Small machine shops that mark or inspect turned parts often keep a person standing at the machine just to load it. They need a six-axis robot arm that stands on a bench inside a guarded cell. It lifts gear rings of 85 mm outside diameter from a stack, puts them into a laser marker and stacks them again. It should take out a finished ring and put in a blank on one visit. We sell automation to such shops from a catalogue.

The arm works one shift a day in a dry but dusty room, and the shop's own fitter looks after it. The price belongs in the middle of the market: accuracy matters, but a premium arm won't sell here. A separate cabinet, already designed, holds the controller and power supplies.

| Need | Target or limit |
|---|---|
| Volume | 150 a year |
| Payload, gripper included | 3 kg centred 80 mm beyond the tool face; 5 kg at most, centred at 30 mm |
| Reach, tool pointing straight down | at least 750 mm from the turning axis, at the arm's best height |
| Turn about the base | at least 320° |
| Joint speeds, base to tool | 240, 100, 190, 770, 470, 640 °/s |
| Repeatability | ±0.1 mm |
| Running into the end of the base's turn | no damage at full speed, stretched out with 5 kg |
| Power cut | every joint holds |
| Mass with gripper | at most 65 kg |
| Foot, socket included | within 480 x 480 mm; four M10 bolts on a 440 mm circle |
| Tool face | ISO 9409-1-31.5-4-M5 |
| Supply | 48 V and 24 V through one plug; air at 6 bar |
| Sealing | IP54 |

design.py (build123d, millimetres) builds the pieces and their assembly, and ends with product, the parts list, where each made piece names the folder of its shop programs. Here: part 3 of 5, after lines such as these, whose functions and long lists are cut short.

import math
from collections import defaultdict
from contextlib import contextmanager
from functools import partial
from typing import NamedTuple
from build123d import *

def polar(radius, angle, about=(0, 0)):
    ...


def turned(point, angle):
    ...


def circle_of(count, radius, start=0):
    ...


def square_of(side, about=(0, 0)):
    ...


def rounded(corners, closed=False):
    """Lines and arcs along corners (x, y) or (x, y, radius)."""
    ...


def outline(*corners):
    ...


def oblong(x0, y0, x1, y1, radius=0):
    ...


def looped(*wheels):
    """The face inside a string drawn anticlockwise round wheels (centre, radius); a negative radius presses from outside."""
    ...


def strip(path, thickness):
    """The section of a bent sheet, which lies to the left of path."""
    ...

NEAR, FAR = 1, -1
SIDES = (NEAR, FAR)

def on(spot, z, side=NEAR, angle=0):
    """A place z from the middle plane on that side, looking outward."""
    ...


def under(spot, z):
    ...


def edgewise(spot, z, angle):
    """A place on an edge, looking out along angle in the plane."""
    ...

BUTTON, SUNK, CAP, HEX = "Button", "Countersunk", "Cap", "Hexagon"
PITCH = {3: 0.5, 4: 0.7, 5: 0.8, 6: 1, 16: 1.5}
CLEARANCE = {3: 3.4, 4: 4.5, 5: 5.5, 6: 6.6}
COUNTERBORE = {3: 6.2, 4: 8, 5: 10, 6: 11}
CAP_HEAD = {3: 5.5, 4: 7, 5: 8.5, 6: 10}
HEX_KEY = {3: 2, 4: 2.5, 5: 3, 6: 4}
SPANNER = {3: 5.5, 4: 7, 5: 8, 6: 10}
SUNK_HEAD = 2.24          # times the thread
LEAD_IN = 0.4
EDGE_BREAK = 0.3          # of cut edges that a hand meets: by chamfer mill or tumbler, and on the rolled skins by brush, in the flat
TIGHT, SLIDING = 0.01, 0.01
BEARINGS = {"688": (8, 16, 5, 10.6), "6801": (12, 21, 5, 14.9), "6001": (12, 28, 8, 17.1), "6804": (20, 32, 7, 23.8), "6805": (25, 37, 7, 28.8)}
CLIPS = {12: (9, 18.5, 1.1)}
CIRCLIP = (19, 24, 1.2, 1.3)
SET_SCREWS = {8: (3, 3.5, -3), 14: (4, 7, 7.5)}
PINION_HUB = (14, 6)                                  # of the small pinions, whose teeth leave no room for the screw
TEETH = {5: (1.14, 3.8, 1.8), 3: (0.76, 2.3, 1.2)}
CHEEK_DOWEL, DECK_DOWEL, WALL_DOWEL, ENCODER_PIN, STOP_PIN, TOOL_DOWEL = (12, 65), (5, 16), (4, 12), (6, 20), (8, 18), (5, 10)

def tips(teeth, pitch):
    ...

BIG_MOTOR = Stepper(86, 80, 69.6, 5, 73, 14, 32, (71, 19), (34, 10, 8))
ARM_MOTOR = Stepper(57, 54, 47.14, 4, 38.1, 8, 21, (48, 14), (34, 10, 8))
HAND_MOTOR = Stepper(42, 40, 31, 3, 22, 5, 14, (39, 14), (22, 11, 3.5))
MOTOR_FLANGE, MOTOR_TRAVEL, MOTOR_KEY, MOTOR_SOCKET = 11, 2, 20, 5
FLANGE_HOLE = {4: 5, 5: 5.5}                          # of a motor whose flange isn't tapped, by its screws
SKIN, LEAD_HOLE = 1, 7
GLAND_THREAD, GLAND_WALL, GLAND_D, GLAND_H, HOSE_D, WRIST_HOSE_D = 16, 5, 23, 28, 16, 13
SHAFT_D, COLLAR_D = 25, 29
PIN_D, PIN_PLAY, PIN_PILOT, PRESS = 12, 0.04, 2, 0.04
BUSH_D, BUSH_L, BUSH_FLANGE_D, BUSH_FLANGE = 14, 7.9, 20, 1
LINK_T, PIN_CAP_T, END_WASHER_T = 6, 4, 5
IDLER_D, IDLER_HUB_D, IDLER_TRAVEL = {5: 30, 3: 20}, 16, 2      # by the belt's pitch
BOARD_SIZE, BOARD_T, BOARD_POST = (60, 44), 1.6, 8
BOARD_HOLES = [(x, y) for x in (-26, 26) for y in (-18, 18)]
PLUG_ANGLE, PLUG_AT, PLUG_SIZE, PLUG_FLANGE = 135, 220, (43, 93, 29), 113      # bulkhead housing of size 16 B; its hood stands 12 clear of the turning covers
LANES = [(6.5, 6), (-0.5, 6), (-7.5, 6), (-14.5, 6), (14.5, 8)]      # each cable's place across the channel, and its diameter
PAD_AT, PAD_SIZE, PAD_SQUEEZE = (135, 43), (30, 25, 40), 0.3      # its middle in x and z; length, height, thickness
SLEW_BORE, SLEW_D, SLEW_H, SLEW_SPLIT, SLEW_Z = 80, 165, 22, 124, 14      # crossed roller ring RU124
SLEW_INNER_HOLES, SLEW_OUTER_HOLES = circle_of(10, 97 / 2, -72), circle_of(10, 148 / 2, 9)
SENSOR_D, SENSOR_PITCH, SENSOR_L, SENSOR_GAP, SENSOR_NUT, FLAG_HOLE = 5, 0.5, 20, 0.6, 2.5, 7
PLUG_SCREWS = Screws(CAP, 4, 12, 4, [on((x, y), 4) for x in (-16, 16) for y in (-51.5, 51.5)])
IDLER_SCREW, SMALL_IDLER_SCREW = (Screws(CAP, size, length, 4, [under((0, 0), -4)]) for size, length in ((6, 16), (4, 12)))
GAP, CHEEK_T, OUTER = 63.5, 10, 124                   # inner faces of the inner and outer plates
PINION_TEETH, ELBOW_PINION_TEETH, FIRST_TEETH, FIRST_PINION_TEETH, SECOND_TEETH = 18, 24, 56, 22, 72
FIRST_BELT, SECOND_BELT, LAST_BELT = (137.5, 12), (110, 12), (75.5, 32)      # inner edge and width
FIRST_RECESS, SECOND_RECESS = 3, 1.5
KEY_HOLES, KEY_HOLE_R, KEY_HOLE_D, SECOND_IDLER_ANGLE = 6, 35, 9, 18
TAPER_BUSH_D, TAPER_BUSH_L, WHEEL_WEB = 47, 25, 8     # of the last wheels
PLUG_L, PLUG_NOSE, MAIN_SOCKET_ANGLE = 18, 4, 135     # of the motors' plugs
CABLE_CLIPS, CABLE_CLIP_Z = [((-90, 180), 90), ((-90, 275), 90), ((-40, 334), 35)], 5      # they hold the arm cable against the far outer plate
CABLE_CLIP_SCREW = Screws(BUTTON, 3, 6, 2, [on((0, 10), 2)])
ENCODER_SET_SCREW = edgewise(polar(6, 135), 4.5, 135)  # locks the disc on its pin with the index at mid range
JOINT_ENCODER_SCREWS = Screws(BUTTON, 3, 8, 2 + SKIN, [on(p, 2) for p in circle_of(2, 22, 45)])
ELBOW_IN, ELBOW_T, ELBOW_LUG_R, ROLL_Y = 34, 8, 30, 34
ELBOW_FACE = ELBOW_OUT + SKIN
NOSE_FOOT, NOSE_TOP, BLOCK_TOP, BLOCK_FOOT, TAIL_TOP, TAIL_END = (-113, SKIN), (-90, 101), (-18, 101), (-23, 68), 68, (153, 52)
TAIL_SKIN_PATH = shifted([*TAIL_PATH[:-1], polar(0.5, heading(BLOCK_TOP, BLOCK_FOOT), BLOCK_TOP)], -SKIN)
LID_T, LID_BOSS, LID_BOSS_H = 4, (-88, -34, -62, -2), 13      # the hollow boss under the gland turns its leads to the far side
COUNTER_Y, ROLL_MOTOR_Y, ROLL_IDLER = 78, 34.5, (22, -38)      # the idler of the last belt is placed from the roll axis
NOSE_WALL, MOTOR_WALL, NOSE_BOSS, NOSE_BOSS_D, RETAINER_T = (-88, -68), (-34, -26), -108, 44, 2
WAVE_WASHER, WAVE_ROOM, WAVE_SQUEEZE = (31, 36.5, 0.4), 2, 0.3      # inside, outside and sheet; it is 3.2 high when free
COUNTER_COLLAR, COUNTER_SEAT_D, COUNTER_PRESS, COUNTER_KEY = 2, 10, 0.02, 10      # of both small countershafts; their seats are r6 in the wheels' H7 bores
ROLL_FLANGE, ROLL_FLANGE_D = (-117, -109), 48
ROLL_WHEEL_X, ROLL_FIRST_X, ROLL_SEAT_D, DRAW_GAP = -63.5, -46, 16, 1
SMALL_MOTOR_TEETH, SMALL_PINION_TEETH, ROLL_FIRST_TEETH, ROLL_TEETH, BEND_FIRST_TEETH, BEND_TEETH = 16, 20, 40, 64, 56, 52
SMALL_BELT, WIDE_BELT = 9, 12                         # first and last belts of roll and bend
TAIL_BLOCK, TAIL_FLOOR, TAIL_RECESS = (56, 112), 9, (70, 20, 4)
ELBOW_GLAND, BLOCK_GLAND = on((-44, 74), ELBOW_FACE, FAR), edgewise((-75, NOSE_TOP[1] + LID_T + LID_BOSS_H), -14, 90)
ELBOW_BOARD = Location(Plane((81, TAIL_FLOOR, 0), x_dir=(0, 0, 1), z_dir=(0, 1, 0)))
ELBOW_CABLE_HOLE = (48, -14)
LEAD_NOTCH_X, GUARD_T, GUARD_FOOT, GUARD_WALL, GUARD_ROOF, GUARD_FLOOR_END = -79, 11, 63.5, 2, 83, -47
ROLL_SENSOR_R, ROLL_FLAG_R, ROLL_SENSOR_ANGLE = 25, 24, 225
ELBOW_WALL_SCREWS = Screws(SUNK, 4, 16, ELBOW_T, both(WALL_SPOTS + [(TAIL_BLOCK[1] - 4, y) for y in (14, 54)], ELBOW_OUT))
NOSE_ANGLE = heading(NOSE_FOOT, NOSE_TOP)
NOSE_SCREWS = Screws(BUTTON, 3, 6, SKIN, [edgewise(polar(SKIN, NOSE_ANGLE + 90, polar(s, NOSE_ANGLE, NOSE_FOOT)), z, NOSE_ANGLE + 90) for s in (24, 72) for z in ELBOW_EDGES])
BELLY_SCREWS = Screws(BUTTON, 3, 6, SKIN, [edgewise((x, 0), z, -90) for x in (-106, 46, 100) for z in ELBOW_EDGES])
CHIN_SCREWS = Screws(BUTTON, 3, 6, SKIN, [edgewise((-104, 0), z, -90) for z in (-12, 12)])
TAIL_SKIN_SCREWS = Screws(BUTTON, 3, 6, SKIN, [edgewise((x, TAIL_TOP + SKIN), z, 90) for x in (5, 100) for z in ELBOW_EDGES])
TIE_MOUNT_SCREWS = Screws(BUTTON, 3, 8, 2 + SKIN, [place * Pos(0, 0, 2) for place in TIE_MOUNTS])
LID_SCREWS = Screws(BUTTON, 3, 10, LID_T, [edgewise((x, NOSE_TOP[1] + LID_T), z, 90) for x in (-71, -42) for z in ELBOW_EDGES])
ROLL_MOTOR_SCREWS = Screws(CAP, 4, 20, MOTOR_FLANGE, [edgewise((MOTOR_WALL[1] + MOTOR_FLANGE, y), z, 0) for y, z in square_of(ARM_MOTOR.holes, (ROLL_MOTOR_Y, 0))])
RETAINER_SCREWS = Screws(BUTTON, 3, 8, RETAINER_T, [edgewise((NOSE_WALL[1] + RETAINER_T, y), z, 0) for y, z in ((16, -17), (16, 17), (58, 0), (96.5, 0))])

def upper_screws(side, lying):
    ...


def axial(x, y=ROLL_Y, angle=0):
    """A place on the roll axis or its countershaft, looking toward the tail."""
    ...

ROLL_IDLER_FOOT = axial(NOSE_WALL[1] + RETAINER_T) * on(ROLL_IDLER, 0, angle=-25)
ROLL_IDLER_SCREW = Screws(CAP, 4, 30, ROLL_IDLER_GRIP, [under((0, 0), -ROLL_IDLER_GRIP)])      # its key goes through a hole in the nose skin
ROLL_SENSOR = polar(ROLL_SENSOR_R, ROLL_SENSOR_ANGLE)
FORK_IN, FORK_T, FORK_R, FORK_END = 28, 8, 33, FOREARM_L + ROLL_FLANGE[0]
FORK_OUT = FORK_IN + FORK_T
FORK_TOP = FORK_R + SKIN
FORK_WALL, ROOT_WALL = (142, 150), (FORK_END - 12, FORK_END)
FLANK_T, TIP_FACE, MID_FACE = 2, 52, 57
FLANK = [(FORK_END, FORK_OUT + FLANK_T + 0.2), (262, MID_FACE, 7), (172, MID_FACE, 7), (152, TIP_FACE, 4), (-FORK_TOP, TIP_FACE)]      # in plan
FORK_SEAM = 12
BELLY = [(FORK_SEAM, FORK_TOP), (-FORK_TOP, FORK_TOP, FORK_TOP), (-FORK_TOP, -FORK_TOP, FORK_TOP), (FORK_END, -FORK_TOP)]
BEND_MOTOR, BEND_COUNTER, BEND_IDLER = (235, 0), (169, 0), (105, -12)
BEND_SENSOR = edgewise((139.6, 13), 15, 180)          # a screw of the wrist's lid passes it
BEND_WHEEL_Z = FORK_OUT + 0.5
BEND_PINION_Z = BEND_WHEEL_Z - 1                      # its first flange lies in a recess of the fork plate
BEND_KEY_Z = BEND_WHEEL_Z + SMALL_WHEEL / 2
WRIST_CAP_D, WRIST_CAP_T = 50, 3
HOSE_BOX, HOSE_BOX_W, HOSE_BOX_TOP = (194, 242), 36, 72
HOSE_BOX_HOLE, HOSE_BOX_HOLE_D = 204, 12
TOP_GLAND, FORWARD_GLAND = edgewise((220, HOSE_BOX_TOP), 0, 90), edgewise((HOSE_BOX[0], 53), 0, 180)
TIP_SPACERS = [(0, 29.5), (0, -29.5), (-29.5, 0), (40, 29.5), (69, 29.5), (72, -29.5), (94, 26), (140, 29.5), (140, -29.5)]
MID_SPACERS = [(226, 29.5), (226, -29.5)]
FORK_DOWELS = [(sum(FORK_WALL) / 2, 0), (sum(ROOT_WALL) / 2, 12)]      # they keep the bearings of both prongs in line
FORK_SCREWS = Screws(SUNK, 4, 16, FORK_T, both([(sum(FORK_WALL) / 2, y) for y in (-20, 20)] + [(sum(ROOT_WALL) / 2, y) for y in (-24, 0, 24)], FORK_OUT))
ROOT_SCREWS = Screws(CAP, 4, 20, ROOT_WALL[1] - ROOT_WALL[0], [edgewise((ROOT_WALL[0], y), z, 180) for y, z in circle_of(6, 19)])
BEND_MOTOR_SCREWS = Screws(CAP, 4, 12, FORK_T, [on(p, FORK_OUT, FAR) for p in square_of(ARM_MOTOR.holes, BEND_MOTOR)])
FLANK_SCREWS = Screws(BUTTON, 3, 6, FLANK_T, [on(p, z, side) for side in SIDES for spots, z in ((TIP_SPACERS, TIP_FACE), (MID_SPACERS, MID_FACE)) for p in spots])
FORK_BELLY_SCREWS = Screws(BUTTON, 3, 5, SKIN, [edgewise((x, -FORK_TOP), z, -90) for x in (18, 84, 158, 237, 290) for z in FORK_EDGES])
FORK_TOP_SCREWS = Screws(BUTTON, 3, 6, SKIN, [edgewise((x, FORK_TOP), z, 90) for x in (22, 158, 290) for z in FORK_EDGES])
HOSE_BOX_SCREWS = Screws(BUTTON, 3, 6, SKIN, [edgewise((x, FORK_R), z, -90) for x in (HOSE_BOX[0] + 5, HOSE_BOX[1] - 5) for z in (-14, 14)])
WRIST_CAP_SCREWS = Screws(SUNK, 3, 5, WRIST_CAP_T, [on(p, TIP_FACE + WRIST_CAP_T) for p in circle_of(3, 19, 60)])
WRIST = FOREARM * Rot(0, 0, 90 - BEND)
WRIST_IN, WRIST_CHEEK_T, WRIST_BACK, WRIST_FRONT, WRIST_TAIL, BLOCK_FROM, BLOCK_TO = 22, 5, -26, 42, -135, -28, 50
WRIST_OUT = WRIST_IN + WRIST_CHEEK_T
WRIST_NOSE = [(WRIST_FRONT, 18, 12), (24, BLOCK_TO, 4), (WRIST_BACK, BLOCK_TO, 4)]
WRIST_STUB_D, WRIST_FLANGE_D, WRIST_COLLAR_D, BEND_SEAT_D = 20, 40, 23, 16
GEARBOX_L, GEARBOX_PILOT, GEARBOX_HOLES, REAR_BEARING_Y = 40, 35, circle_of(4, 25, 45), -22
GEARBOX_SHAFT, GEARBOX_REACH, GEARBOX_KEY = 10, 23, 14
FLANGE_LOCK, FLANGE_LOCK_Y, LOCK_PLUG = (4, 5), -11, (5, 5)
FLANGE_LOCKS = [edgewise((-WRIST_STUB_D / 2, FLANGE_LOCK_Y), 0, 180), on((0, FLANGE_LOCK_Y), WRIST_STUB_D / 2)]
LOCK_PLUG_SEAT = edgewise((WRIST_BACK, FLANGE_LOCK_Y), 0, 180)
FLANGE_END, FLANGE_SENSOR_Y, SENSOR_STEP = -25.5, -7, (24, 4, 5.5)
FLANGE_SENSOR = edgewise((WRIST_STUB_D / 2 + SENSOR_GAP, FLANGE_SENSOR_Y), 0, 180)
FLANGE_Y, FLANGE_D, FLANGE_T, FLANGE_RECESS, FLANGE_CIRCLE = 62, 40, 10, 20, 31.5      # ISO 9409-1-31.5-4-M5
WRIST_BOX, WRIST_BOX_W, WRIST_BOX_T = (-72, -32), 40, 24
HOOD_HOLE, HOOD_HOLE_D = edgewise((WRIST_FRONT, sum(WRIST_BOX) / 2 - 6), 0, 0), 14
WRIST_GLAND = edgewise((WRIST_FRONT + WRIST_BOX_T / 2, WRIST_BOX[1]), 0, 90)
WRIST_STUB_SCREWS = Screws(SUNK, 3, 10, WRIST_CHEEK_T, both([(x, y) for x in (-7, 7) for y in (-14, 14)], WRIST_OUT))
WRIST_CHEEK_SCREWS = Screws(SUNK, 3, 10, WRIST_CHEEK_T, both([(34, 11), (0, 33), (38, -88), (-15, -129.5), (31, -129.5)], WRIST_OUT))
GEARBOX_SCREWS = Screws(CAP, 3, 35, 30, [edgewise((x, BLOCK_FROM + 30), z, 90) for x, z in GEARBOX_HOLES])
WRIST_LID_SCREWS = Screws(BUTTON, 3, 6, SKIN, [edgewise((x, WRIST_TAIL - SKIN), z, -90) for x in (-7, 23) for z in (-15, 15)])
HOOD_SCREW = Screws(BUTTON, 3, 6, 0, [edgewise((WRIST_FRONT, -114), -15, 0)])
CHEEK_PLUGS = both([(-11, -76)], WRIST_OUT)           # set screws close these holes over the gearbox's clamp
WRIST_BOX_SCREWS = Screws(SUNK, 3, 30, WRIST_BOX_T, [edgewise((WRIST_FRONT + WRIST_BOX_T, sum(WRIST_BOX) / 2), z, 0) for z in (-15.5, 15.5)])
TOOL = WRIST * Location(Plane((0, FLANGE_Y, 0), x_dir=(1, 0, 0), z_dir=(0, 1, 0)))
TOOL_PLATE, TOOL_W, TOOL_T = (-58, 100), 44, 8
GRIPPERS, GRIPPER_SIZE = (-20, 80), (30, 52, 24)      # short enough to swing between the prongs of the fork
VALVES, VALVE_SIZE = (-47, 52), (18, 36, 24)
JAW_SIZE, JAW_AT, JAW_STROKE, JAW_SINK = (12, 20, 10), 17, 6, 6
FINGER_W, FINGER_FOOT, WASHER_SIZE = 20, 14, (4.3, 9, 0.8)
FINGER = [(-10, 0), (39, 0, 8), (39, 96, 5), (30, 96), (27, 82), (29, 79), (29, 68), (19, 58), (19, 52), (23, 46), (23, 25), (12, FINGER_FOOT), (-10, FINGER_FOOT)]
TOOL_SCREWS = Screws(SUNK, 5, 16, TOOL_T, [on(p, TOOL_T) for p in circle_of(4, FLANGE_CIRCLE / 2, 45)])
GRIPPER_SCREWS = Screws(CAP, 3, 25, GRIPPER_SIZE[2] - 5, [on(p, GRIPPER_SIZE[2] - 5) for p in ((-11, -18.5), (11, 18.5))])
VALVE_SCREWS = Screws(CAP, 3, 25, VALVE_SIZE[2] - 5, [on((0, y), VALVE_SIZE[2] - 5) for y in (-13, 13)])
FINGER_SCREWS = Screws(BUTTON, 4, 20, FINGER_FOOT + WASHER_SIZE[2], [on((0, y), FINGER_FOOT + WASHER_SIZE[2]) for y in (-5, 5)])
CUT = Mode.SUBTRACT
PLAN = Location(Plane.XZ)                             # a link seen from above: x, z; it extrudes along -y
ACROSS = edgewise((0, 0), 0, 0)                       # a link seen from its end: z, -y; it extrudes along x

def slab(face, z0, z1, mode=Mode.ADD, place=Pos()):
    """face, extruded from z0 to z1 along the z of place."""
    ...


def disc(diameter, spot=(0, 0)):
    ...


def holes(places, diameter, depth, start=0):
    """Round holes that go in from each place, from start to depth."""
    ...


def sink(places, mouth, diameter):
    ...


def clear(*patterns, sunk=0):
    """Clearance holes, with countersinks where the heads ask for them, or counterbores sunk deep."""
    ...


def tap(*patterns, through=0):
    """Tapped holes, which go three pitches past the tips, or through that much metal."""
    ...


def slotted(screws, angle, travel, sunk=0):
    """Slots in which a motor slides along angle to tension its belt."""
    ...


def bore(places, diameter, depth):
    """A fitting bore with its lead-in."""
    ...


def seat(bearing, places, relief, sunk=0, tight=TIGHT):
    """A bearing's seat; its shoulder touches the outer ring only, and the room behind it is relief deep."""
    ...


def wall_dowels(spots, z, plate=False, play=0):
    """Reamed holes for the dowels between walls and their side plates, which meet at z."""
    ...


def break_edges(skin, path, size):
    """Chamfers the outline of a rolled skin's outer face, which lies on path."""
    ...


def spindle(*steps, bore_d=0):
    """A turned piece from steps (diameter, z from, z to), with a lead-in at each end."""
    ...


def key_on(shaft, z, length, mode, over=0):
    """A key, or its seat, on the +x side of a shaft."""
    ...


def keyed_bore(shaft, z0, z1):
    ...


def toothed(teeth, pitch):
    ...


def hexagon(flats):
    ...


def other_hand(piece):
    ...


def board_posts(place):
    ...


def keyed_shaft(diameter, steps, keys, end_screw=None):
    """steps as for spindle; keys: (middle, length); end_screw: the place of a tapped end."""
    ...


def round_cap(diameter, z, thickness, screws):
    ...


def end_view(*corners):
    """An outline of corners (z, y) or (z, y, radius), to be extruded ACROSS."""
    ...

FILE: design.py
def make_retainer():
    """Holds the outer rings of the nose wall's rear bearings, and closes its notch."""
    back, edge, top = NOSE_WALL[1] + RETAINER_T, ELBOW_IN - GUARD_T - 0.5, NOSE_TOP[1] - 0.5
    with BuildPart() as plate:
        slab(end_view((-edge, 11, 3), (edge, 11, 3), (ELBOW_IN - 1, 60, 10), (ELBOW_IN - 1, 82, 10), (8, top, 10), (-edge, top, 1)), NOSE_WALL[1], back, place=ACROSS)
        for bearing, y in (("6805", ROLL_Y), ("6001", COUNTER_Y)):
            holes([axial(back, y)], BEARINGS[bearing][1] - 3, RETAINER_T)
        slab(looped((ROLL_SENSOR, 5.5), (polar(10, 180, ROLL_SENSOR), 5.5)), NOSE_WALL[1], back, CUT, axial(0))
        slotted(ROLL_IDLER_SCREW.moved(ROLL_IDLER_FOOT), 0, IDLER_TRAVEL)
        clear(RETAINER_SCREWS)
    return plate.part


def make_lead_guard():
    front, back, floor = NOSE_WALL[1], MOTOR_WALL[1], GUARD_FOOT + GUARD_WALL
    groove = outline((front - 5, floor), (GUARD_FLOOR_END, floor), (GUARD_FLOOR_END, GUARD_FOOT - 5), (back + 5, GUARD_FOOT - 5), (back + 5, GUARD_ROOF), (front + 4, GUARD_ROOF, 6), (front - 5, GUARD_ROOF + 12))
    with BuildPart() as guard:
        slab(oblong(front, GUARD_FOOT, back, NOSE_TOP[1]), -ELBOW_IN, GUARD_T - ELBOW_IN)
        slab(groove, -ELBOW_IN, GUARD_T - GUARD_WALL - ELBOW_IN, CUT)
        tap(upper_screws(FAR, FAR), through=GUARD_T)
    return guard.part


def make_motor_wall():
    """The motor drops into its slot, which is wide enough above for the belt to come off the pulley; the leads pass over the far corner."""
    half, ear, shoulder = ARM_MOTOR.pilot / 2 + 0.2, 22.5, 62.5
    floor = ROLL_MOTOR_Y - half - 0.5
    with BuildPart() as wall:
        slab(end_view((-ELBOW_IN, SKIN), (ELBOW_IN, SKIN), (ELBOW_IN, NOSE_TOP[1]), (ear, NOSE_TOP[1]), (ear, shoulder + 5, 8), (half, shoulder), (half, floor, half), (-half, floor, half),
                      (-half, shoulder), (-28, shoulder, 3), (-28, 54, 3), (-ELBOW_IN, 54)), *MOTOR_WALL, place=ACROSS)
        tap(ELBOW_WALL_SCREWS)
        tap(upper_screws(NEAR, NEAR), through=ELBOW_IN - ear)
        tap(ROLL_MOTOR_SCREWS, through=MOTOR_WALL[1] - MOTOR_WALL[0])
    return wall.part


def make_tail_block():
    (x0, x1), (recess_from, recess_half, recess_depth) = TAIL_BLOCK, TAIL_RECESS
    with BuildPart() as block:
        slab(outline((x0, SKIN), (x1, SKIN), (x1, TAIL_TOP), (x1 - 8, TAIL_TOP), (x1 - 8, TAIL_FLOOR), (x0, TAIL_FLOOR)), -ELBOW_IN, ELBOW_IN)
        slab(oblong(recess_from, -recess_half, x1 + 20, recess_half, 10), -SKIN - recess_depth, 0, CUT, PLAN)
        tap(ELBOW_WALL_SCREWS)
        tap(board_posts(ELBOW_BOARD), through=TAIL_FLOOR - SKIN)
    return block.part


def make_block_lid():
    (x0, z0, x1, z1), foot, top = LID_BOSS, NOSE_TOP[1], NOSE_TOP[1] + LID_T + LID_BOSS_H
    with BuildPart() as lid:
        slab(oblong(NOSE_TOP[0] - SKIN, foot, BLOCK_TOP[0] + SKIN, foot + LID_T), -ELBOW_FACE, ELBOW_FACE)
        slab(oblong(x0, z0, x1, z1, 8), -top, -foot, place=PLAN)
        slab(oblong(x0 + 3.5, z0 + 3, x1 - 4, z1 - 3, 5.5), GLAND_WALL - top, -foot, CUT, PLAN)
        holes([BLOCK_GLAND], GLAND_THREAD, GLAND_WALL)
        clear(LID_SCREWS)
    return lid.part


def make_nose_skin():
    def opening(y, z):
        return edgewise(polar((y - SKIN) / math.sin(math.radians(NOSE_ANGLE)), NOSE_ANGLE, NOSE_FOOT), z, NOSE_ANGLE + 90)
    with BuildPart() as skin:
        slab(strip([NOSE_FOOT, polar(-0.5, NOSE_ANGLE, NOSE_TOP)], SKIN), -ELBOW_FACE, ELBOW_FACE)
        holes([opening(ROLL_Y, 0)], ROLL_FLANGE_D + 4, 1, start=-2)
        holes([opening(ROLL_Y - ROLL_IDLER[1], ROLL_IDLER[0])], 8, 1, start=-2)
        clear(NOSE_SCREWS)
    return skin.part


def make_tail_skin(edge=EDGE_BREAK):
    with BuildPart() as skin:
        slab(strip(TAIL_SKIN_PATH, SKIN), -ELBOW_FACE, ELBOW_FACE)
        break_edges(skin, TAIL_SKIN_PATH, edge)
        clear(TAIL_SKIN_SCREWS, TIE_MOUNT_SCREWS)
    return skin.part


def make_elbow_belly():
    recess_from, recess_half, _ = TAIL_RECESS
    with BuildPart() as skin:
        slab(oblong(NOSE_FOOT[0], -ELBOW_FACE, TAIL_BLOCK[1], ELBOW_FACE), -SKIN, 0, place=PLAN)
        slab(oblong(recess_from, -recess_half, TAIL_BLOCK[1] + 20, recess_half, 10), -SKIN, 0, CUT, PLAN)
        for side in SIDES:
            slab(Pos(0, side * ELBOW_FACE) * oblong(-ELBOW_LUG_R - 5, -14.5, ELBOW_LUG_R + 5, 14.5, 2), -SKIN, 0, CUT, PLAN)
        slab(disc(LEAD_HOLE, ELBOW_CABLE_HOLE), -SKIN, 0, CUT, PLAN)
        clear(BELLY_SCREWS, CHIN_SCREWS)
    return skin.part


# ---------------------------------------------------------------- pieces of the forearm

def fork_outline(end=FORK_END):
    return outline((-FORK_R, -FORK_R, FORK_R), (end, -FORK_R), (end, FORK_R), (-FORK_R, FORK_R, FORK_R))


def fork_plate(side):
    """A plate of the forearm's fork, lying on the near side."""
    with BuildPart() as plate:
        slab(fork_outline(), FORK_IN, FORK_OUT)
        seat("6804", [under((0, 0), FORK_IN)], FORK_T)
        seat("6801", [under(BEND_COUNTER, FORK_IN)], FORK_T, tight=0)
        wall_dowels(FORK_DOWELS, FORK_IN, plate=True)
        if side == NEAR:
            slab(looped((BEND_MOTOR, ARM_MOTOR.brake[0] / 2 + 1.5), (polar(38, 180, BEND_MOTOR), 10)), FORK_IN, FORK_OUT, CUT)
            holes([on(BEND_COUNTER, FORK_OUT)], 24, FORK_OUT - BEND_PINION_Z + 0.5)
            slotted(SMALL_IDLER_SCREW.moved(on(BEND_IDLER, FORK_OUT, angle=90)), 0, 2 * IDLER_TRAVEL, sunk=FORK_T - SMALL_IDLER_SCREW.grip)
        else:
            slab(looped(*[(polar(way, 0, BEND_MOTOR), ARM_MOTOR.pilot / 2 + 0.1) for way in (-1, 1)]), FORK_IN, FORK_OUT, CUT)
            slotted(BEND_MOTOR_SCREWS._replace(seats=[on(p, FORK_OUT) for p in square_of(ARM_MOTOR.holes, BEND_MOTOR)]), 0, 1)
        holes([on(spot, FORK_OUT) for spot in TIP_SPACERS + MID_SPACERS], 3, FORK_T)
        clear(FORK_SCREWS.side(NEAR))
        tap(FORK_BELLY_SCREWS, FORK_TOP_SCREWS)
    return plate.part


def make_near_fork_plate():
    return fork_plate(NEAR)


def make_far_fork_plate():
    return other_hand(fork_plate(FAR))


def make_fork_wall():
    with BuildPart() as wall:
        slab(oblong(FORK_WALL[0], -FORK_R, FORK_WALL[1], FORK_R), -FORK_IN, FORK_IN)
        holes([BEND_SENSOR], SENSOR_D, SENSOR_L)
        wall_dowels(FORK_DOWELS[:1], FORK_IN)
        tap(FORK_SCREWS)
    return wall.part


def make_root_wall():
    with BuildPart() as wall:
        slab(oblong(ROOT_WALL[0], -FORK_R, ROOT_WALL[1], FORK_R), -FORK_IN, FORK_IN)
        bore([edgewise((FORK_END, 0), 0, 0)], ROLL_FLANGE_D / 2, 3.5)
        wall_dowels(FORK_DOWELS[1:], FORK_IN)
        clear(ROOT_SCREWS)
        tap(FORK_SCREWS)
    return wall.part


def make_near_flank():
    with BuildPart() as skin:
        slab(strip(FLANK, FLANK_T), -FORK_R, FORK_R, place=PLAN)
        slab(fork_outline(FORK_END + 5), 0, 2 * MID_FACE, Mode.INTERSECT)
        clear(FLANK_SCREWS.side(NEAR))
        tap(WRIST_CAP_SCREWS, through=FLANK_T)
    return skin.part


def make_far_flank():
    return other_hand(make_near_flank())


def forearm_plan():
    """The forearm seen from above, with the fork's slot."""
    near = [(FORK_WALL[0], FORK_IN), (-FORK_TOP - 1, FORK_IN), (-FORK_TOP - 1, TIP_FACE), *FLANK[-2::-1]]
    return outline(*near, *[(c[0], -c[1], *c[2:]) for c in near[::-1]])


def make_forearm_belly(edge=EDGE_BREAK):
    """Runs round the tips of both prongs."""
    with BuildPart() as skin:
        slab(strip(BELLY, SKIN), -MID_FACE, MID_FACE)
        slab(forearm_plan(), -2 * FORK_TOP, 2 * FORK_TOP, Mode.INTERSECT, PLAN)
        break_edges(skin, BELLY, edge)
        clear(FORK_BELLY_SCREWS)
    return skin.part


def make_forearm_top():
    with BuildPart() as skin:
        slab(forearm_plan(), -FORK_TOP, -FORK_R, place=PLAN)
        slab(oblong(-2 * FORK_TOP, 0, FORK_SEAM + 0.4, 2 * FORK_TOP), -MID_FACE, MID_FACE, CUT)
        holes([edgewise((HOSE_BOX_HOLE, FORK_TOP), 0, 90)], HOSE_BOX_HOLE_D, SKIN)
        clear(FORK_TOP_SCREWS, HOSE_BOX_SCREWS)
    return skin.part


def make_hose_box():
    half = HOSE_BOX_W / 2
    with BuildPart() as box:
        slab(oblong(HOSE_BOX[0], -half, HOSE_BOX[1], half, 2), -HOSE_BOX_TOP, -FORK_TOP, place=PLAN)
        slab(oblong(HOSE_BOX[0] + GLAND_WALL, -10, HOSE_BOX[1] - 4, 10, 7.5), -HOSE_BOX_TOP + GLAND_WALL, -FORK_TOP, CUT, PLAN)
        holes([TOP_GLAND, FORWARD_GLAND], GLAND_THREAD, 12)
        tap(HOSE_BOX_SCREWS)
    return box.part


def make_wrist_cap():
    return round_cap(WRIST_CAP_D, TIP_FACE, WRIST_CAP_T, WRIST_CAP_SCREWS)


# ---------------------------------------------------------------- pieces of the wrist and the gripper

def make_wrist_block():
    with BuildPart() as block:
        slab(outline((WRIST_BACK, BLOCK_FROM), (SENSOR_STEP[0], BLOCK_FROM), SENSOR_STEP, (WRIST_FRONT, SENSOR_STEP[1]), *WRIST_NOSE), -WRIST_IN, WRIST_IN)
        holes([FLANGE_SENSOR], SENSOR_D, SENSOR_L, start=-2)
        holes([edgewise((0, BLOCK_FROM), 0, -90)], GEARBOX_PILOT, 3)
        seat("6804", [edgewise((0, BLOCK_TO), 0, 90)], 2, tight=0)
        seat("6804", [edgewise((0, BLOCK_FROM), 0, -90)], 2, sunk=REAR_BEARING_Y - BLOCK_FROM, tight=0)
        holes([edgewise((0, BLOCK_TO), 0, 90)], WRIST_STUB_D + 2, BLOCK_TO - BLOCK_FROM)
        holes([LOCK_PLUG_SEAT], LOCK_PLUG[0], -WRIST_BACK)
        holes([on((0, FLANGE_LOCK_Y), WRIST_IN)], CLEARANCE[FLANGE_LOCK[0]], WRIST_IN)
        clear(GEARBOX_SCREWS, sunk=BLOCK_TO - BLOCK_FROM - GEARBOX_SCREWS.grip)
        tap(WRIST_STUB_SCREWS, WRIST_CHEEK_SCREWS)
    return block.part


def make_near_wrist_cheek():
    with BuildPart() as cheek:
        slab(outline((WRIST_BACK, WRIST_TAIL, 10), (WRIST_FRONT, WRIST_TAIL, 10), *WRIST_NOSE), WRIST_IN, WRIST_OUT)
        bore([on((0, 0), WRIST_OUT)], WRIST_FLANGE_D, WRIST_CHEEK_T)
        clear(WRIST_CHEEK_SCREWS.side(NEAR))
        holes(CHEEK_PLUGS[:1], 4, WRIST_CHEEK_T)
    return cheek.part


def make_far_wrist_cheek():
    return other_hand(make_near_wrist_cheek())


def wrist_stub(ends, keys):
    steps = [(WRIST_FLANGE_D - 0.04, WRIST_IN, WRIST_OUT), (WRIST_COLLAR_D, WRIST_OUT, FORK_IN), *ends]
    with BuildPart() as stub:
        add(keyed_shaft(BEND_SEAT_D, steps, keys))
        clear(WRIST_STUB_SCREWS.side(NEAR))
    return stub.part


def make_wrist_drive_stub():
    return wrist_stub([(WRIST_STUB_D - SLIDING, FORK_IN, BEND_WHEEL_Z), (BEND_SEAT_D + PRESS, BEND_WHEEL_Z, BEND_WHEEL_Z + WIDE_BELT + 0.5)], [(BEND_KEY_Z, 10)])


def make_wrist_stub():
    return wrist_stub([(WRIST_STUB_D - SLIDING, FORK_IN, FORK_IN + 7)], [])


def make_wrist_hood():
    inner_back, inner_front, floor, tongue = -HAND_MOTOR.frame / 2 - 0.5, WRIST_FRONT - 8, WRIST_TAIL + 9, SENSOR_STEP[1] - 0.2
    with BuildPart() as hood:
        slab(outline((WRIST_BACK, BLOCK_FROM), (WRIST_BACK, WRIST_TAIL, 10), (WRIST_FRONT, WRIST_TAIL, 10), (WRIST_FRONT, tongue), (WRIST_FRONT - 3, tongue),
                     (inner_front, WRIST_BOX[0]), (inner_front, floor, 7.5), (inner_back, floor, 7.5), (inner_back, BLOCK_FROM)), -WRIST_IN, WRIST_IN)
        holes([HOOD_HOLE], HOOD_HOLE_D, 8)
        holes([edgewise((0, WRIST_TAIL), 0, -90)], HAND_MOTOR.encoder[0] + 3, floor - WRIST_TAIL)
        tap(WRIST_CHEEK_SCREWS, WRIST_LID_SCREWS)
        tap(WRIST_BOX_SCREWS, HOOD_SCREW, through=8)
    return hood.part


def make_wrist_lid():
    with BuildPart() as lid:
        slab(oblong(WRIST_BACK + 12, -WRIST_IN, WRIST_FRONT - 12, WRIST_IN, 4), -WRIST_TAIL, -WRIST_TAIL + SKIN, place=PLAN)
        clear(WRIST_LID_SCREWS)
    return lid.part


def make_wrist_box():
    half = WRIST_BOX_W / 2
    with BuildPart() as box:
        slab(oblong(-half, -WRIST_BOX[1], half, -WRIST_BOX[0], 4), WRIST_FRONT, WRIST_FRONT + WRIST_BOX_T, place=ACROSS)
        slab(oblong(-10, -WRIST_BOX[1] + GLAND_WALL, 10, -WRIST_BOX[0] - 3, 6), WRIST_FRONT, WRIST_FRONT + WRIST_BOX_T - 3, CUT, ACROSS)
        holes([WRIST_GLAND], GLAND_THREAD, 12)
        clear(WRIST_BOX_SCREWS)
    return box.part


def make_tool_flange():
    """Its face is that of ISO 9409-1-31.5-4-M5; it lies on z = 0."""
    end, rear, front, (groove, _, _, width) = FLANGE_END - FLANGE_Y, REAR_BEARING_Y - FLANGE_Y, BLOCK_TO - FLANGE_Y, CIRCLIP
    flag = FLANGE_SENSOR_Y - FLANGE_Y
    with BuildPart() as flange:
        spindle((WRIST_STUB_D + TIGHT, end, rear - width), (groove, rear - width, rear), (WRIST_STUB_D + TIGHT, rear, front), (WRIST_COLLAR_D, front, -FLANGE_T), (FLANGE_D, -FLANGE_T, 0))
        bore([Pos()], FLANGE_RECESS, 4)
        holes([under((0, 0), end)], GEARBOX_SHAFT, flag + 4.5 - end)
        keyed_bore(GEARBOX_SHAFT, end, flag)
        holes([TOOL.inverse() * WRIST * place for place in FLANGE_LOCKS], FLANGE_LOCK[0], WRIST_STUB_D / 2 - 2, start=-1)
        # The keyway runs out into this cross hole. The reference switch sees the hole at 0 degrees, and nowhere else in the range
        holes([edgewise((WRIST_STUB_D / 2, 0), flag, 0)], FLAG_HOLE, WRIST_STUB_D / 2, start=-1)
        holes([on((FLANGE_CIRCLE / 2, 0), 0)], TOOL_DOWEL[0], 5.6)
        tap(TOOL_SCREWS, through=FLANGE_T)
    return flange.part


def make_tool_plate():
    with BuildPart() as plate:
        slab(oblong(TOOL_PLATE[0], -TOOL_W / 2, TOOL_PLATE[1], TOOL_W / 2, 3), 0, TOOL_T)
        slab(disc(FLANGE_RECESS - 0.04), -3, 0)
        holes([under((FLANGE_CIRCLE / 2, 0), 0)], TOOL_DOWEL[0], 5.6)
        clear(TOOL_SCREWS)
        for gripper, valve in zip(GRIPPERS, VALVES):
            tap(GRIPPER_SCREWS.moved(Pos(gripper, 0, TOOL_T)), VALVE_SCREWS.moved(Pos(valve, 0, TOOL_T)), through=TOOL_T)
    return plate.part

def make_finger():
    """Its notches take the rim of a gear ring."""
    with BuildPart() as finger:
        slab(outline(*FINGER), -FINGER_W / 2, FINGER_W / 2, place=Location(Plane.YZ))
        clear(FINGER_SCREWS)
    return finger.part


def make_encoder_board():
    with BuildPart() as board:
        slab(oblong(-BOARD_SIZE[0] / 2, -BOARD_SIZE[1] / 2, BOARD_SIZE[0] / 2, BOARD_SIZE[1] / 2), 0, BOARD_T)
        holes([on(spot, BOARD_T) for spot in BOARD_HOLES], 3.2, BOARD_T)
    return board.part


# ---------------------------------------------------------------- bought pieces

def screw(head, size, length):
    r, tip = size / 2, 0.12 * size
    shank = [(0, -length), (r - tip, -length), (r, -length + tip)]
    top = {BUTTON: 0.55 * size, SUNK: 0, CAP: size, HEX: 0.7 * size}[head]
    with BuildPart() as part:
        if head == HEX:
            revolve(Plane.XZ * outline(*shank, (r, 0), (0, 0)), Axis.Z)
            slab(hexagon(SPANNER[size]), 0, top)
            return part.part
        if head == BUTTON:
            rim = 0.95 * size
            edges = rounded([(0.42 * size, top), (0, top), *shank, (r, 0), (rim, 0), (rim, 0.08 * size)])
            revolve(Plane.XZ * Face(Wire([*edges, Edge.make_three_point_arc((rim, 0.08 * size), (0.72 * size, 0.38 * size), (0.42 * size, top))])), Axis.Z)
        else:
            crown = [(r, r - SUNK_HEAD * r), (SUNK_HEAD * r, 0)] if head == SUNK else [(r, 0), (CAP_HEAD[size] / 2, 0), (CAP_HEAD[size] / 2, top)]
            revolve(Plane.XZ * outline(*shank, *crown, (0, top)), Axis.Z)
        slab(hexagon(HEX_KEY[size] + (head == CAP) * (1 if size > 4 else 0.5)), top - 0.4 * size, top, CUT)
    return part.part


def nut(size, height):
    with BuildPart() as part:
        slab(hexagon(SPANNER[size]), 0, height)
        slab(disc(size), 0, height, CUT)
    return part.part


def cable_bush(hole, length):
    """It lines a hole for leads; its collar lies on z = 0."""
    with BuildPart() as part:
        slab(disc(hole + 0.08), -length, 0)
        slab(disc(hole + 3), 0, 1)
        slab(disc(hole - 2), -length, 1, CUT)
    return part.part


def make_grommet():
    with BuildPart() as grommet:
        slab(disc(LEAD_HOLE + 4), -1.5, SKIN + 1.5)
        slab(disc(LEAD_HOLE + 4), 0, SKIN, CUT)
        slab(disc(LEAD_HOLE), 0, SKIN)
        slab(disc(LEAD_HOLE - 3), -1.5, SKIN + 1.5, CUT)
    return grommet.part


def hex_spacer(length):
    with BuildPart() as spacer:
        slab(hexagon(5.5), 0, length)
        slab(disc(3), -5, 0)
        holes([on((0, 0), length)], 3, 6)
    return spacer.part


def ring(inside, outside, width):
    with BuildPart() as part:
        slab(disc(outside), 0, width)
        slab(disc(inside), 0, width, CUT)
    return part.part


def inner_ring(bearing):
    inside, _, width, shoulder = BEARINGS[bearing]
    return ring(inside, shoulder, width)


def outer_ring(bearing):
    """With the balls and the seals, which lie a little below its faces."""
    _, outside, width, shoulder = BEARINGS[bearing]
    with BuildPart() as part:
        add(ring(shoulder + 0.1, outside, width))
        holes([on((0, 0), width), under((0, 0), 0)], outside - 3.2, 0.3)
    return part.part


def make_slew_inner():
    with BuildPart() as part:
        add(ring(SLEW_BORE, SLEW_SPLIT - 0.1, SLEW_H))
        holes([on(spot, SLEW_H) for spot in SLEW_INNER_HOLES], 5, SLEW_H)
    return part.part


def make_slew_outer():
    with BuildPart() as part:
        add(ring(SLEW_SPLIT, SLEW_D, SLEW_H))
        holes([on(spot, SLEW_H) for spot in SLEW_OUTER_HOLES], CLEARANCE[5], SLEW_H)
    return part.part


def make_bush():
    with BuildPart() as bush:
        slab(disc(BUSH_FLANGE_D), -BUSH_FLANGE + 0.05, 0)
        slab(disc(BUSH_D + 0.06), 0, BUSH_L - BUSH_FLANGE)      # its oversize for an H7 seat
        slab(disc(PIN_D), -BUSH_FLANGE, BUSH_L, CUT)
    return bush.part


def key(shaft, length):
    with BuildPart() as part:
        key_on(shaft, 0, length, Mode.ADD)
    return part.part


def clip(shaft):
    groove, outside, thickness = CLIPS[shaft]
    with BuildPart() as part:
        add(ring(groove, outside, thickness))
        slab(outline((0, 0), (-0.4 * groove, -0.42 * groove), (-outside, -0.55 * groove), (-outside, 0.55 * groove), (-0.4 * groove, 0.42 * groove)), 0, thickness, CUT)
    return part.part


def make_circlip():
    groove, outside, thickness, _ = CIRCLIP
    with BuildPart() as part:
        add(ring(groove, outside, thickness))
        slab(oblong(0, -1.5, outside, 1.5), 0, thickness, CUT)
    return part.part


def dowel(diameter, length):
    with BuildPart() as part:
        spindle((diameter, 0, length))
    return part.part


def make_cable_clip():
    """The cable runs along x, and snaps in from above."""
    with BuildPart() as part:
        slab(oblong(-5, -6, 5, 6), 0, 2 * CABLE_CLIP_Z)
        slab(oblong(-5, 0, 5, 14, 2), 0, CABLE_CLIP_SCREW.grip)
        holes([edgewise((5, 0), CABLE_CLIP_Z, 0)], LANES[4][1] + 0.2, 10)
        slab(oblong(-5, -3.3, 5, 3.3), CABLE_CLIP_Z, 2 * CABLE_CLIP_Z, CUT)
        clear(CABLE_CLIP_SCREW)
    return part.part


def make_tie_mount():
    """A saddle with a slot for a cable tie."""
    with BuildPart() as part:
        slab(outline((-4.5, 0), (4.5, 0), (4.5, 11, 3), (-4.5, 11, 3)), -5, 5, place=Location(Plane.YZ))
        slab(oblong(-6, -2.5, 6, 2.5), 6, 8, CUT)
        holes([on((0, 0), 11)], COUNTERBORE[3], 9)
        holes([on((0, 0), 11)], CLEARANCE[3], 11)
    return part.part


def make_buffer_pad():
    length, height, thickness = PAD_SIZE
    with BuildPart() as part:
        slab(oblong(-height / 2, -length / 2, height / 2, length / 2), 0, thickness)
    return part.part


def make_wave_washer():
    """Three waves, each drawn as two flat ramps"""
    inside, outside, sheet = WAVE_WASHER
    rise = WAVE_ROOM + WAVE_SQUEEZE - sheet
    with BuildPart() as part:
        for k in range(6):
            rim = [(*polar(outside, 60 * j), rise / 2 + (-1) ** j * rise) for j in (k, k + 1)]
            extrude(Face(Wire.make_polygon([(0, 0, rise / 2), *rim])), sheet, dir=(0, 0, 1))
        slab(disc(outside), -WAVE_ROOM, 2 * WAVE_ROOM, Mode.INTERSECT)
        slab(disc(inside), -WAVE_ROOM, 2 * WAVE_ROOM, CUT)
    return part.part


def set_screw_seat(shaft):
    """The top of a pinion's set screw, which bears on the shaft's flat, or opposite its key."""
    size, radius, height = SET_SCREWS[shaft]
    return edgewise((-radius - size, 0), height, 180)


def set_screw(size, length):
    with BuildPart() as part:
        spindle((size, -length, 0))
        slab(hexagon(size / 2), -0.4 * size, 0, CUT)
    return part.part


def pinion(teeth, pitch, belt, shaft, hub=0, screwed=False):
    """A flanged pulley from z = 0 up, with a hub underneath; one with its set screw in the hub has no keyway."""
    width, rim, size = belt + 3, 2 * tips(teeth, pitch) + pitch - 1, SET_SCREWS.get(shaft, (0,))[0]
    with BuildPart() as pulley:
        slab(toothed(teeth, pitch), 1, width - 1)
        slab(disc(rim), 0, 1)
        slab(disc(rim), width - 1, width)
        if hub:
            slab(disc(PINION_HUB[0] if screwed else shaft + (4 if shaft == COUNTER_SEAT_D else 2.9)), -hub, 0)
        if hub and screwed:
            slab(disc(shaft), -hub, width, CUT)
        else:
            keyed_bore(shaft, -hub, width)
        if screwed:
            holes([set_screw_seat(shaft)], size, size + 1, start=-rim)
    return pulley.part


def wheel(teeth, pitch, width, shaft, hub_d, hub, recess=0):
    """A pulley without flanges from z = 0 to width, with its hub underneath."""
    with BuildPart() as part:
        slab(toothed(teeth, pitch), 0, width)
        if hub:
            slab(disc(hub_d), -hub, 0)
        keyed_bore(shaft, -hub, width)
        sink([under((0, 0), -hub)], shaft + 2 * LEAD_IN, shaft)
        if recess:
            holes([on((0, 0), width)], 2 * round(tips(teeth, pitch)) - 12, recess)
    return part.part


def make_first_wheel():
    width = FIRST_BELT[1] + 1
    with BuildPart() as part:
        add(wheel(FIRST_TEETH, 5, width, 12, 17, FIRST_BELT[0] - 0.5 - OUTER - 8, FIRST_RECESS))
        holes([on(spot, width) for spot in circle_of(KEY_HOLES, KEY_HOLE_R)], KEY_HOLE_D, width)
    return part.part


def make_roll_wheel():
    width = WIDE_BELT + 1
    with BuildPart() as part:
        add(wheel(ROLL_TEETH, 3, width, ROLL_SEAT_D, COLLAR_D, ROLL_WHEEL_X - NOSE_WALL[1]))
        holes([on((0, 0), width)], COLLAR_D + 2, END_WASHER_T)
        holes([on(polar(ROLL_FLAG_R, ROLL_SENSOR_ANGLE), width)], FLAG_HOLE, width)      # the reference switch sees it at 0 degrees
    return part.part


def last_wheel(teeth):
    """It has a closed web, and a bore for a taper bush, which is drawn straight"""
    width, web = LAST_BELT[1], Wire.make_circle(round(tips(teeth, 5)) - 6)
    with BuildPart() as part:
        slab(toothed(teeth, 5), 0, width)
        for z in (0, (width + WHEEL_WEB) / 2):
            slab(Face(web, [Wire.make_circle(TAPER_BUSH_D / 2 + 11)]), z, z + (width - WHEEL_WEB) / 2, CUT)
        holes([under((0, 0), 0), on((0, 0), width)], TAPER_BUSH_D + 24, (width - TAPER_BUSH_L) / 2)
        slab(disc(TAPER_BUSH_D), 0, width, CUT)
    return part.part


def make_taper_bush():
    """Its two screws draw it into the wheel and shut it on the shaft, so that the key has no play."""
    with BuildPart() as part:
        slab(disc(TAPER_BUSH_D), 0, TAPER_BUSH_L)
        keyed_bore(SHAFT_D, 0, TAPER_BUSH_L)
        slab(oblong(-TAPER_BUSH_D, -0.75, 0, 0.75), 0, TAPER_BUSH_L, CUT)
        holes([on(spot, TAPER_BUSH_L) for spot in circle_of(2, TAPER_BUSH_D / 2 - 4, 90)], 5, 5)
    return part.part


def idler(pitch, width, hub, screws, foot=IDLER_HUB_D, spigot=None):
    """A roller on a tapped axle, whose foot stands on z = 0. Both are drawn as one"""
    with BuildPart() as part:
        slab(disc(IDLER_D[pitch]), hub, hub + width + 2)
        slab(disc(foot), 0, hub)
        if spigot:
            slab(disc(spigot[0] - 0.02), -spigot[1], 0)
        holes(screws.seats, screws.size, screws.length + 2, start=screws.grip)
    return part.part


def belt(pitch, width, *wheels):
    """A belt round wheels (centre, teeth), anticlockwise; no teeth means a roller on its back."""
    back = TEETH[pitch][2]
    inside = [(centre, tips(teeth, pitch) if teeth else -IDLER_D[pitch] / 2 - back) for centre, teeth in wheels]
    with BuildPart() as part:
        slab(looped(*[(centre, radius + back) for centre, radius in inside]), 0, width)
        slab(looped(*inside), 0, width, CUT)
    return part.part


def stator(motor, tapped):
    """Its face lies on z = 0, the shaft points up."""
    half, corner = motor.frame / 2, motor.frame / 5
    with BuildPart() as part:
        slab(oblong(-half, -half, half, half, motor.screw), -MOTOR_FLANGE, 0)
        slab(outline(*[turned(p, a) for a in range(0, 360, 90) for p in ((half, corner - half), (half, half - corner))]), -motor.length, -MOTOR_FLANGE)
        holes([on(p, -MOTOR_FLANGE) for p in square_of(motor.holes)], 2 * motor.screw, motor.length)
        slab(disc(motor.pilot), 0, 2 if motor.screw > 4 else 1.6)
        slab(disc(0.55 * motor.frame + 0.6), 8 - motor.length, -8, CUT)
        slab(disc(motor.shaft + 0.1), -motor.length, 2, CUT)
        holes([on(p, 0) for p in square_of(motor.holes)], motor.screw if tapped else FLANGE_HOLE[motor.screw], MOTOR_FLANGE)
    return part.part


def rotor(motor):
    """The large motors' shafts have a key, and those of 8 a flat."""
    with BuildPart() as part:
        slab(disc(motor.shaft), -motor.length - motor.tail + 2, motor.reach)
        slab(disc(0.55 * motor.frame), 8.1 - motor.length, -8.1)
        if motor == BIG_MOTOR:
            key_on(motor.shaft, motor.reach - 2 - MOTOR_KEY / 2, MOTOR_KEY, Mode.ADD)
        if motor == ARM_MOTOR:
            slab(oblong(-motor.shaft, -motor.shaft, -SET_SCREWS[motor.shaft][1], motor.shaft), 3, motor.reach, CUT)
    return part.part


def brake(motor):
    """Its keyed socket takes the plug for motor and brake."""
    diameter, length = motor.brake
    mouth = diameter / 2 + MOTOR_SOCKET
    with BuildPart() as part:
        slab(disc(diameter), -length, -6)
        slab(disc(diameter - 6), -6, -2)
        slab(disc(diameter), -2, 0)
        slab(oblong(0, -6, mouth, 6), 2 - length, -2)
        slab(disc(motor.shaft + 1), -length, 0, CUT)
        if motor == BIG_MOTOR:      # the room for the plug's nose, and the notch for its latch
            slab(oblong(mouth - PLUG_NOSE - 0.5, -4, mouth, 4), 4 - length, -4, CUT)
            slab(oblong(mouth - 4, 5.3, mouth - 2, 6), 2 - length, -2, CUT)
    return part.part


def make_motor_plug():
    """The socket's mouth lies at x = 0, and the cable leaves along x."""
    half = BIG_MOTOR.brake[1] / 2 - 2
    with BuildPart() as plug:
        slab(oblong(0, -6, PLUG_L, 6), -half, half)
        slab(oblong(-PLUG_NOSE, -3.95, 0, 3.95), 2.05 - half, half - 2.05)
        slab(outline((14, 6), (14, 7.3), (-3.9, 7.3), (-3.9, 6.3), (-2.05, 5.5), (-2.05, 6.3), (10, 6.3), (10, 6)), -2.5, 2.5)
    return plug.part


def encoder(motor):
    diameter, length, socket = motor.encoder
    with BuildPart() as part:
        slab(disc(diameter), -length, 0)
        slab(oblong(0, -diameter / 5, diameter / 2 + 3, diameter / 5), -socket, -0.5)
        holes([Pos()], motor.shaft + 1, length - 1)
    return part.part


def make_gearbox():
    half = HAND_MOTOR.frame / 2
    with BuildPart() as case:
        slab(oblong(-half, -half, half, half, 3), -GEARBOX_L, 0)
        slab(disc(GEARBOX_PILOT), 0, 2)
        slab(disc(GEARBOX_SHAFT + 0.1), -10, 2, CUT)
        slab(disc(30.2), -GEARBOX_L + 4, -9.9, CUT)
        holes([under((0, 0), -GEARBOX_L)], HAND_MOTOR.pilot, 4)
        holes([on(p, 0) for p in GEARBOX_HOLES], 3, 8)
    return case.part


def make_gearbox_output():
    with BuildPart() as carrier:
        slab(disc(GEARBOX_SHAFT), -10, GEARBOX_REACH)
        slab(disc(30), -GEARBOX_L + 4.1, -10)
        holes([under((0, 0), -GEARBOX_L + 4.1)], HAND_MOTOR.shaft + 1, 11)
        key_on(GEARBOX_SHAFT, 3 + GEARBOX_KEY / 2, GEARBOX_KEY, Mode.ADD)
    return carrier.part


def make_joint_encoder():
    with BuildPart() as case:
        slab(looped((polar(22, 45), 4), ((0, 0), 19), (polar(22, 225), 4), ((0, 0), 19)), 0, 2)
        slab(disc(36), 2, 16)
        slab(disc(13), 0, 7, CUT)
        slab(disc(27), 7, 10, CUT)
        holes([ENCODER_SET_SCREW], 4, 1, start=-14)
        clear(JOINT_ENCODER_SCREWS)
    return case.part


def make_joint_encoder_disc():
    with BuildPart() as hub:
        slab(disc(12), 1, 8)
        slab(disc(26), 8, 9)
        slab(disc(ENCODER_PIN[0]), 1, 9, CUT)
        holes([ENCODER_SET_SCREW], 3, 4)
    return hub.part


def sensor(length):
    with BuildPart() as case:
        spindle((SENSOR_D, -length, 0))
    return case.part


def gland(hose):
    with BuildPart() as part:
        slab(disc(GLAND_THREAD), -GLAND_WALL, 0)
        slab(hexagon(GLAND_D - 2), 0, 5)
        slab(disc(GLAND_D - 2), 5, GLAND_H - 4)
        slab(disc(GLAND_D - 3), GLAND_H - 4, GLAND_H)
        slab(disc(hose - 3.5), -GLAND_WALL, GLAND_H, CUT)
        slab(disc(hose + 0.4), 8, GLAND_H, CUT)
    return part.part


def make_plug():
    length, width, height = PLUG_SIZE
    with BuildPart() as plug:
        slab(oblong(-length / 2, -PLUG_FLANGE / 2, length / 2, PLUG_FLANGE / 2, 4), 0, 4)
        slab(oblong(-length / 2, -width / 2, length / 2, width / 2, 5), 0, height)
        slab(oblong(-length / 2 + 3, -width / 2 + 3, length / 2 - 3, width / 2 - 3, 3), 0, height - 9, CUT)
        holes([on((6.5 * (i - 1.5), 5.5 * (j - 5.5)), height) for i in range(4) for j in range(12) if j or i in (1, 2)], 3, 6)
        clear(PLUG_SCREWS)
    return plug.part


def make_gripper():
    width, length, height = GRIPPER_SIZE
    with BuildPart() as case:
        slab(oblong(-width / 2, -length / 2, width / 2, length / 2, 2), 0, height)
        for side in SIDES:
            middle, half = side * (JAW_AT - JAW_STROKE / 2), (JAW_SIZE[1] + JAW_STROKE) / 2
            slab(oblong(-JAW_SIZE[0] / 2 - 0.05, middle - half, JAW_SIZE[0] / 2 + 0.05, middle + half), height - JAW_SINK, height, CUT)
            slab(oblong(-JAW_SIZE[0] / 2 - 1.55, middle - half, JAW_SIZE[0] / 2 + 1.55, middle + half), height - JAW_SINK, height - JAW_SINK + 2.05, CUT)
        clear(GRIPPER_SCREWS, sunk=5)
    return case.part


def make_jaw():
    width, length, height = JAW_SIZE
    with BuildPart() as jaw:
        slab(oblong(-width / 2, -length / 2, width / 2, length / 2), -height, 0)
        slab(oblong(-width / 2 - 1.5, -length / 2, width / 2 + 1.5, length / 2), -height, 2 - height)
        tap(FINGER_SCREWS)
    return jaw.part


def make_valve():
    width, length, height = VALVE_SIZE
    with BuildPart() as valve:
        slab(oblong(-width / 2, -length / 2, width / 2, length / 2, 1.5), 0, height)
        clear(VALVE_SCREWS, sunk=5)
    return valve.part


# ---------------------------------------------------------------- what is made, and what is bought

TEAL, BARE, BLACK, STEEL = "#17807c paint", "aluminium", "#1c1c1e plastic", "blackened steel"
PLATE, STRONG, SHEET, ALLOY, CARBON, ACETAL = "aluminium 6061-T6", "aluminium 7075-T6", "aluminium 5052-H32", "alloy steel 42CrMo4", "steel C45", "acetal (POM)"

MADE = {
    (PLATE, TEAL): ["Base plate", "Deck", "Near inner plate", "Far inner plate", "Motor cap", "Gland plate", "Service cover", "Elbow cap", "Tail block", "Block lid",
                    "Near fork plate", "Far fork plate", "Fork wall", "Root wall", "Hose box", "Wrist cap", "Wrist block", "Near wrist cheek", "Far wrist cheek", "Wrist hood", "Wrist box"],
    (PLATE, BARE): ["Ring post", "Base wheel", "Turntable hub", "Turntable", "Bridge", "Bridge post", "Buffer tray", "Sensor rail", "Cross wall", "Near outer plate", "Far outer plate", "Cheek post",
                    "Motor plate", "Disc spacer", "Arm spacer", "Inner wheel spacer", "Outer wheel spacer", "Elbow spacer",
                    "Roll spacer", "End washer", "Pin cap", "Near coupler", "Far coupler", "Relay link", "C link", "Rod", "Tail spacer", "Near arm plate", "Far arm plate", "Arm web",
                    "Elbow bearing plate", "Near elbow plate", "Far elbow plate", "Nose wall", "Lead guard", "Motor wall", "Tool plate"],
    (STRONG, BARE): ["Lever", "Crank", "Crank disc"],
    (SHEET, BARE): ["Retainer"],
    (SHEET, TEAL): ["Near base ring", "Far base ring", "Side skin", "Rear wrap", "Front wrap", "Hatch cover", "Cover lid", "Arm skin", "Arm front", "Elbow bearing skin", "Encoder skin", "Encoder lid", "Near elbow skin",
                    "Far elbow skin", "Nose skin", "Tail skin", "Elbow belly", "Near flank", "Far flank", "Forearm belly", "Forearm top", "Wrist lid"],
    (ALLOY, STEEL): ["Turn shaft", "First shaft", "Second shaft", "Crank shaft", "Crank stub", "Shoulder shaft", "Roll shaft", "Roll countershaft", "Bend countershaft", "Lever pin",
                     "Relay pin", "Tail pin", "Disc pin", "Crank pin", "Relay stub", "Wrist drive stub", "Wrist stub", "Tool flange", "Turn stop", "Turn dog"],
    (ALLOY, "steel"): ["Elbow stub"],
    (CARBON, STEEL): ["Rocker", "Eccentric"],
    (ACETAL, BLACK): ["Cable clamp", "Table clamp", "Cover frame", "Relay sleeve", "Tail sleeve"],
    (ACETAL, "#4a4a4e plastic"): ["Encoder frame"],
    ("PETG", "white plastic"): ["Finger"],
    ("FR4", "green plastic"): ["Encoder board"],
}

pieces, shapes = {}, {}
for (material, finish), names in MADE.items():
    for name in names:
        pieces[name] = {"folder": name.lower().replace(" ", "_"), "material": material, "finish": finish}


def thread(place, size, depth, male=False, pitch=None):
    return {"male": male, "d": size, "pitch": pitch or PITCH[size], "from": tuple(place.position), "to": tuple((place * Pos(0, 0, -depth)).position)}


def buy(name, shape, sold_as, **more):
    shapes[name], pieces[name] = shape, {"bought": sold_as, **more}


def buy_stepper(name, motor, sold_as, grams, brake_grams, tapped=True):
    buy(f"{name} stator", stator(motor, tapped), sold_as, finish="#26262a paint", material="steel", grams=round(0.75 * grams),
        threads=[thread(on(p, 0), motor.screw, MOTOR_FLANGE) for p in square_of(motor.holes) if tapped])
    buy(f"{name} rotor", rotor(motor), sold_as, finish="steel", material="steel", grams=round(0.25 * grams))
    buy(f"{name} brake", brake(motor), sold_as, finish="zinc steel", material="steel", grams=brake_grams)
    buy(f"{name} encoder", encoder(motor), sold_as, finish=BLACK, material="PBT-GF30", grams=30 if motor.encoder[0] > 30 else 10)


def buy_pulley(name, teeth, pitch, width, shaft, hub=0, screwed=False):
    metal, held = "steel" if teeth < 30 else "aluminium", "hub and set screw" if hub and screwed else "keyway"
    buy(name, pinion(teeth, pitch, width, shaft, hub, screwed), f"belt pulley {pitch}MGT, {teeth} teeth, for a belt of {width}, bore {shaft} with {held}", finish=metal, material=metal)
    if screwed:
        (size, radius, _), outside = SET_SCREWS[shaft], PINION_HUB[0] / 2 if hub else tips(teeth, pitch)
        pieces[name]["threads"] = [thread(set_screw_seat(shaft) * Pos(0, 0, outside - radius - size), size, outside - shaft / 2)]


def buy_wheel(name, shape, teeth, pitch, width, held):
    buy(name, shape, f"belt pulley {pitch}MGT without flanges, {teeth} teeth, for a belt of {width}, {held}", finish=BARE, material="aluminium")


def buy_belt(name, length, pitch, width, *wheels):
    buy(name, belt(pitch, width, *wheels), f"toothed belt GT3 {length}-{pitch}MGT-{width}, glass cords", finish="black rubber", material="rubber CR")


def buy_idler(name, pitch, width, hub, screws, **axle):
    sold_as = f"belt idler {IDLER_D[pitch]} x {width + 2} on ball bearings, axle {'with spigot, ' * bool(axle)}tapped M{screws.size}"
    buy(name, idler(pitch, width, hub, screws, **axle), sold_as, finish="steel", material="steel",
        threads=[thread(screws.seats[0] * Pos(0, 0, -screws.grip), screws.size, screws.length - screws.grip + 2)])
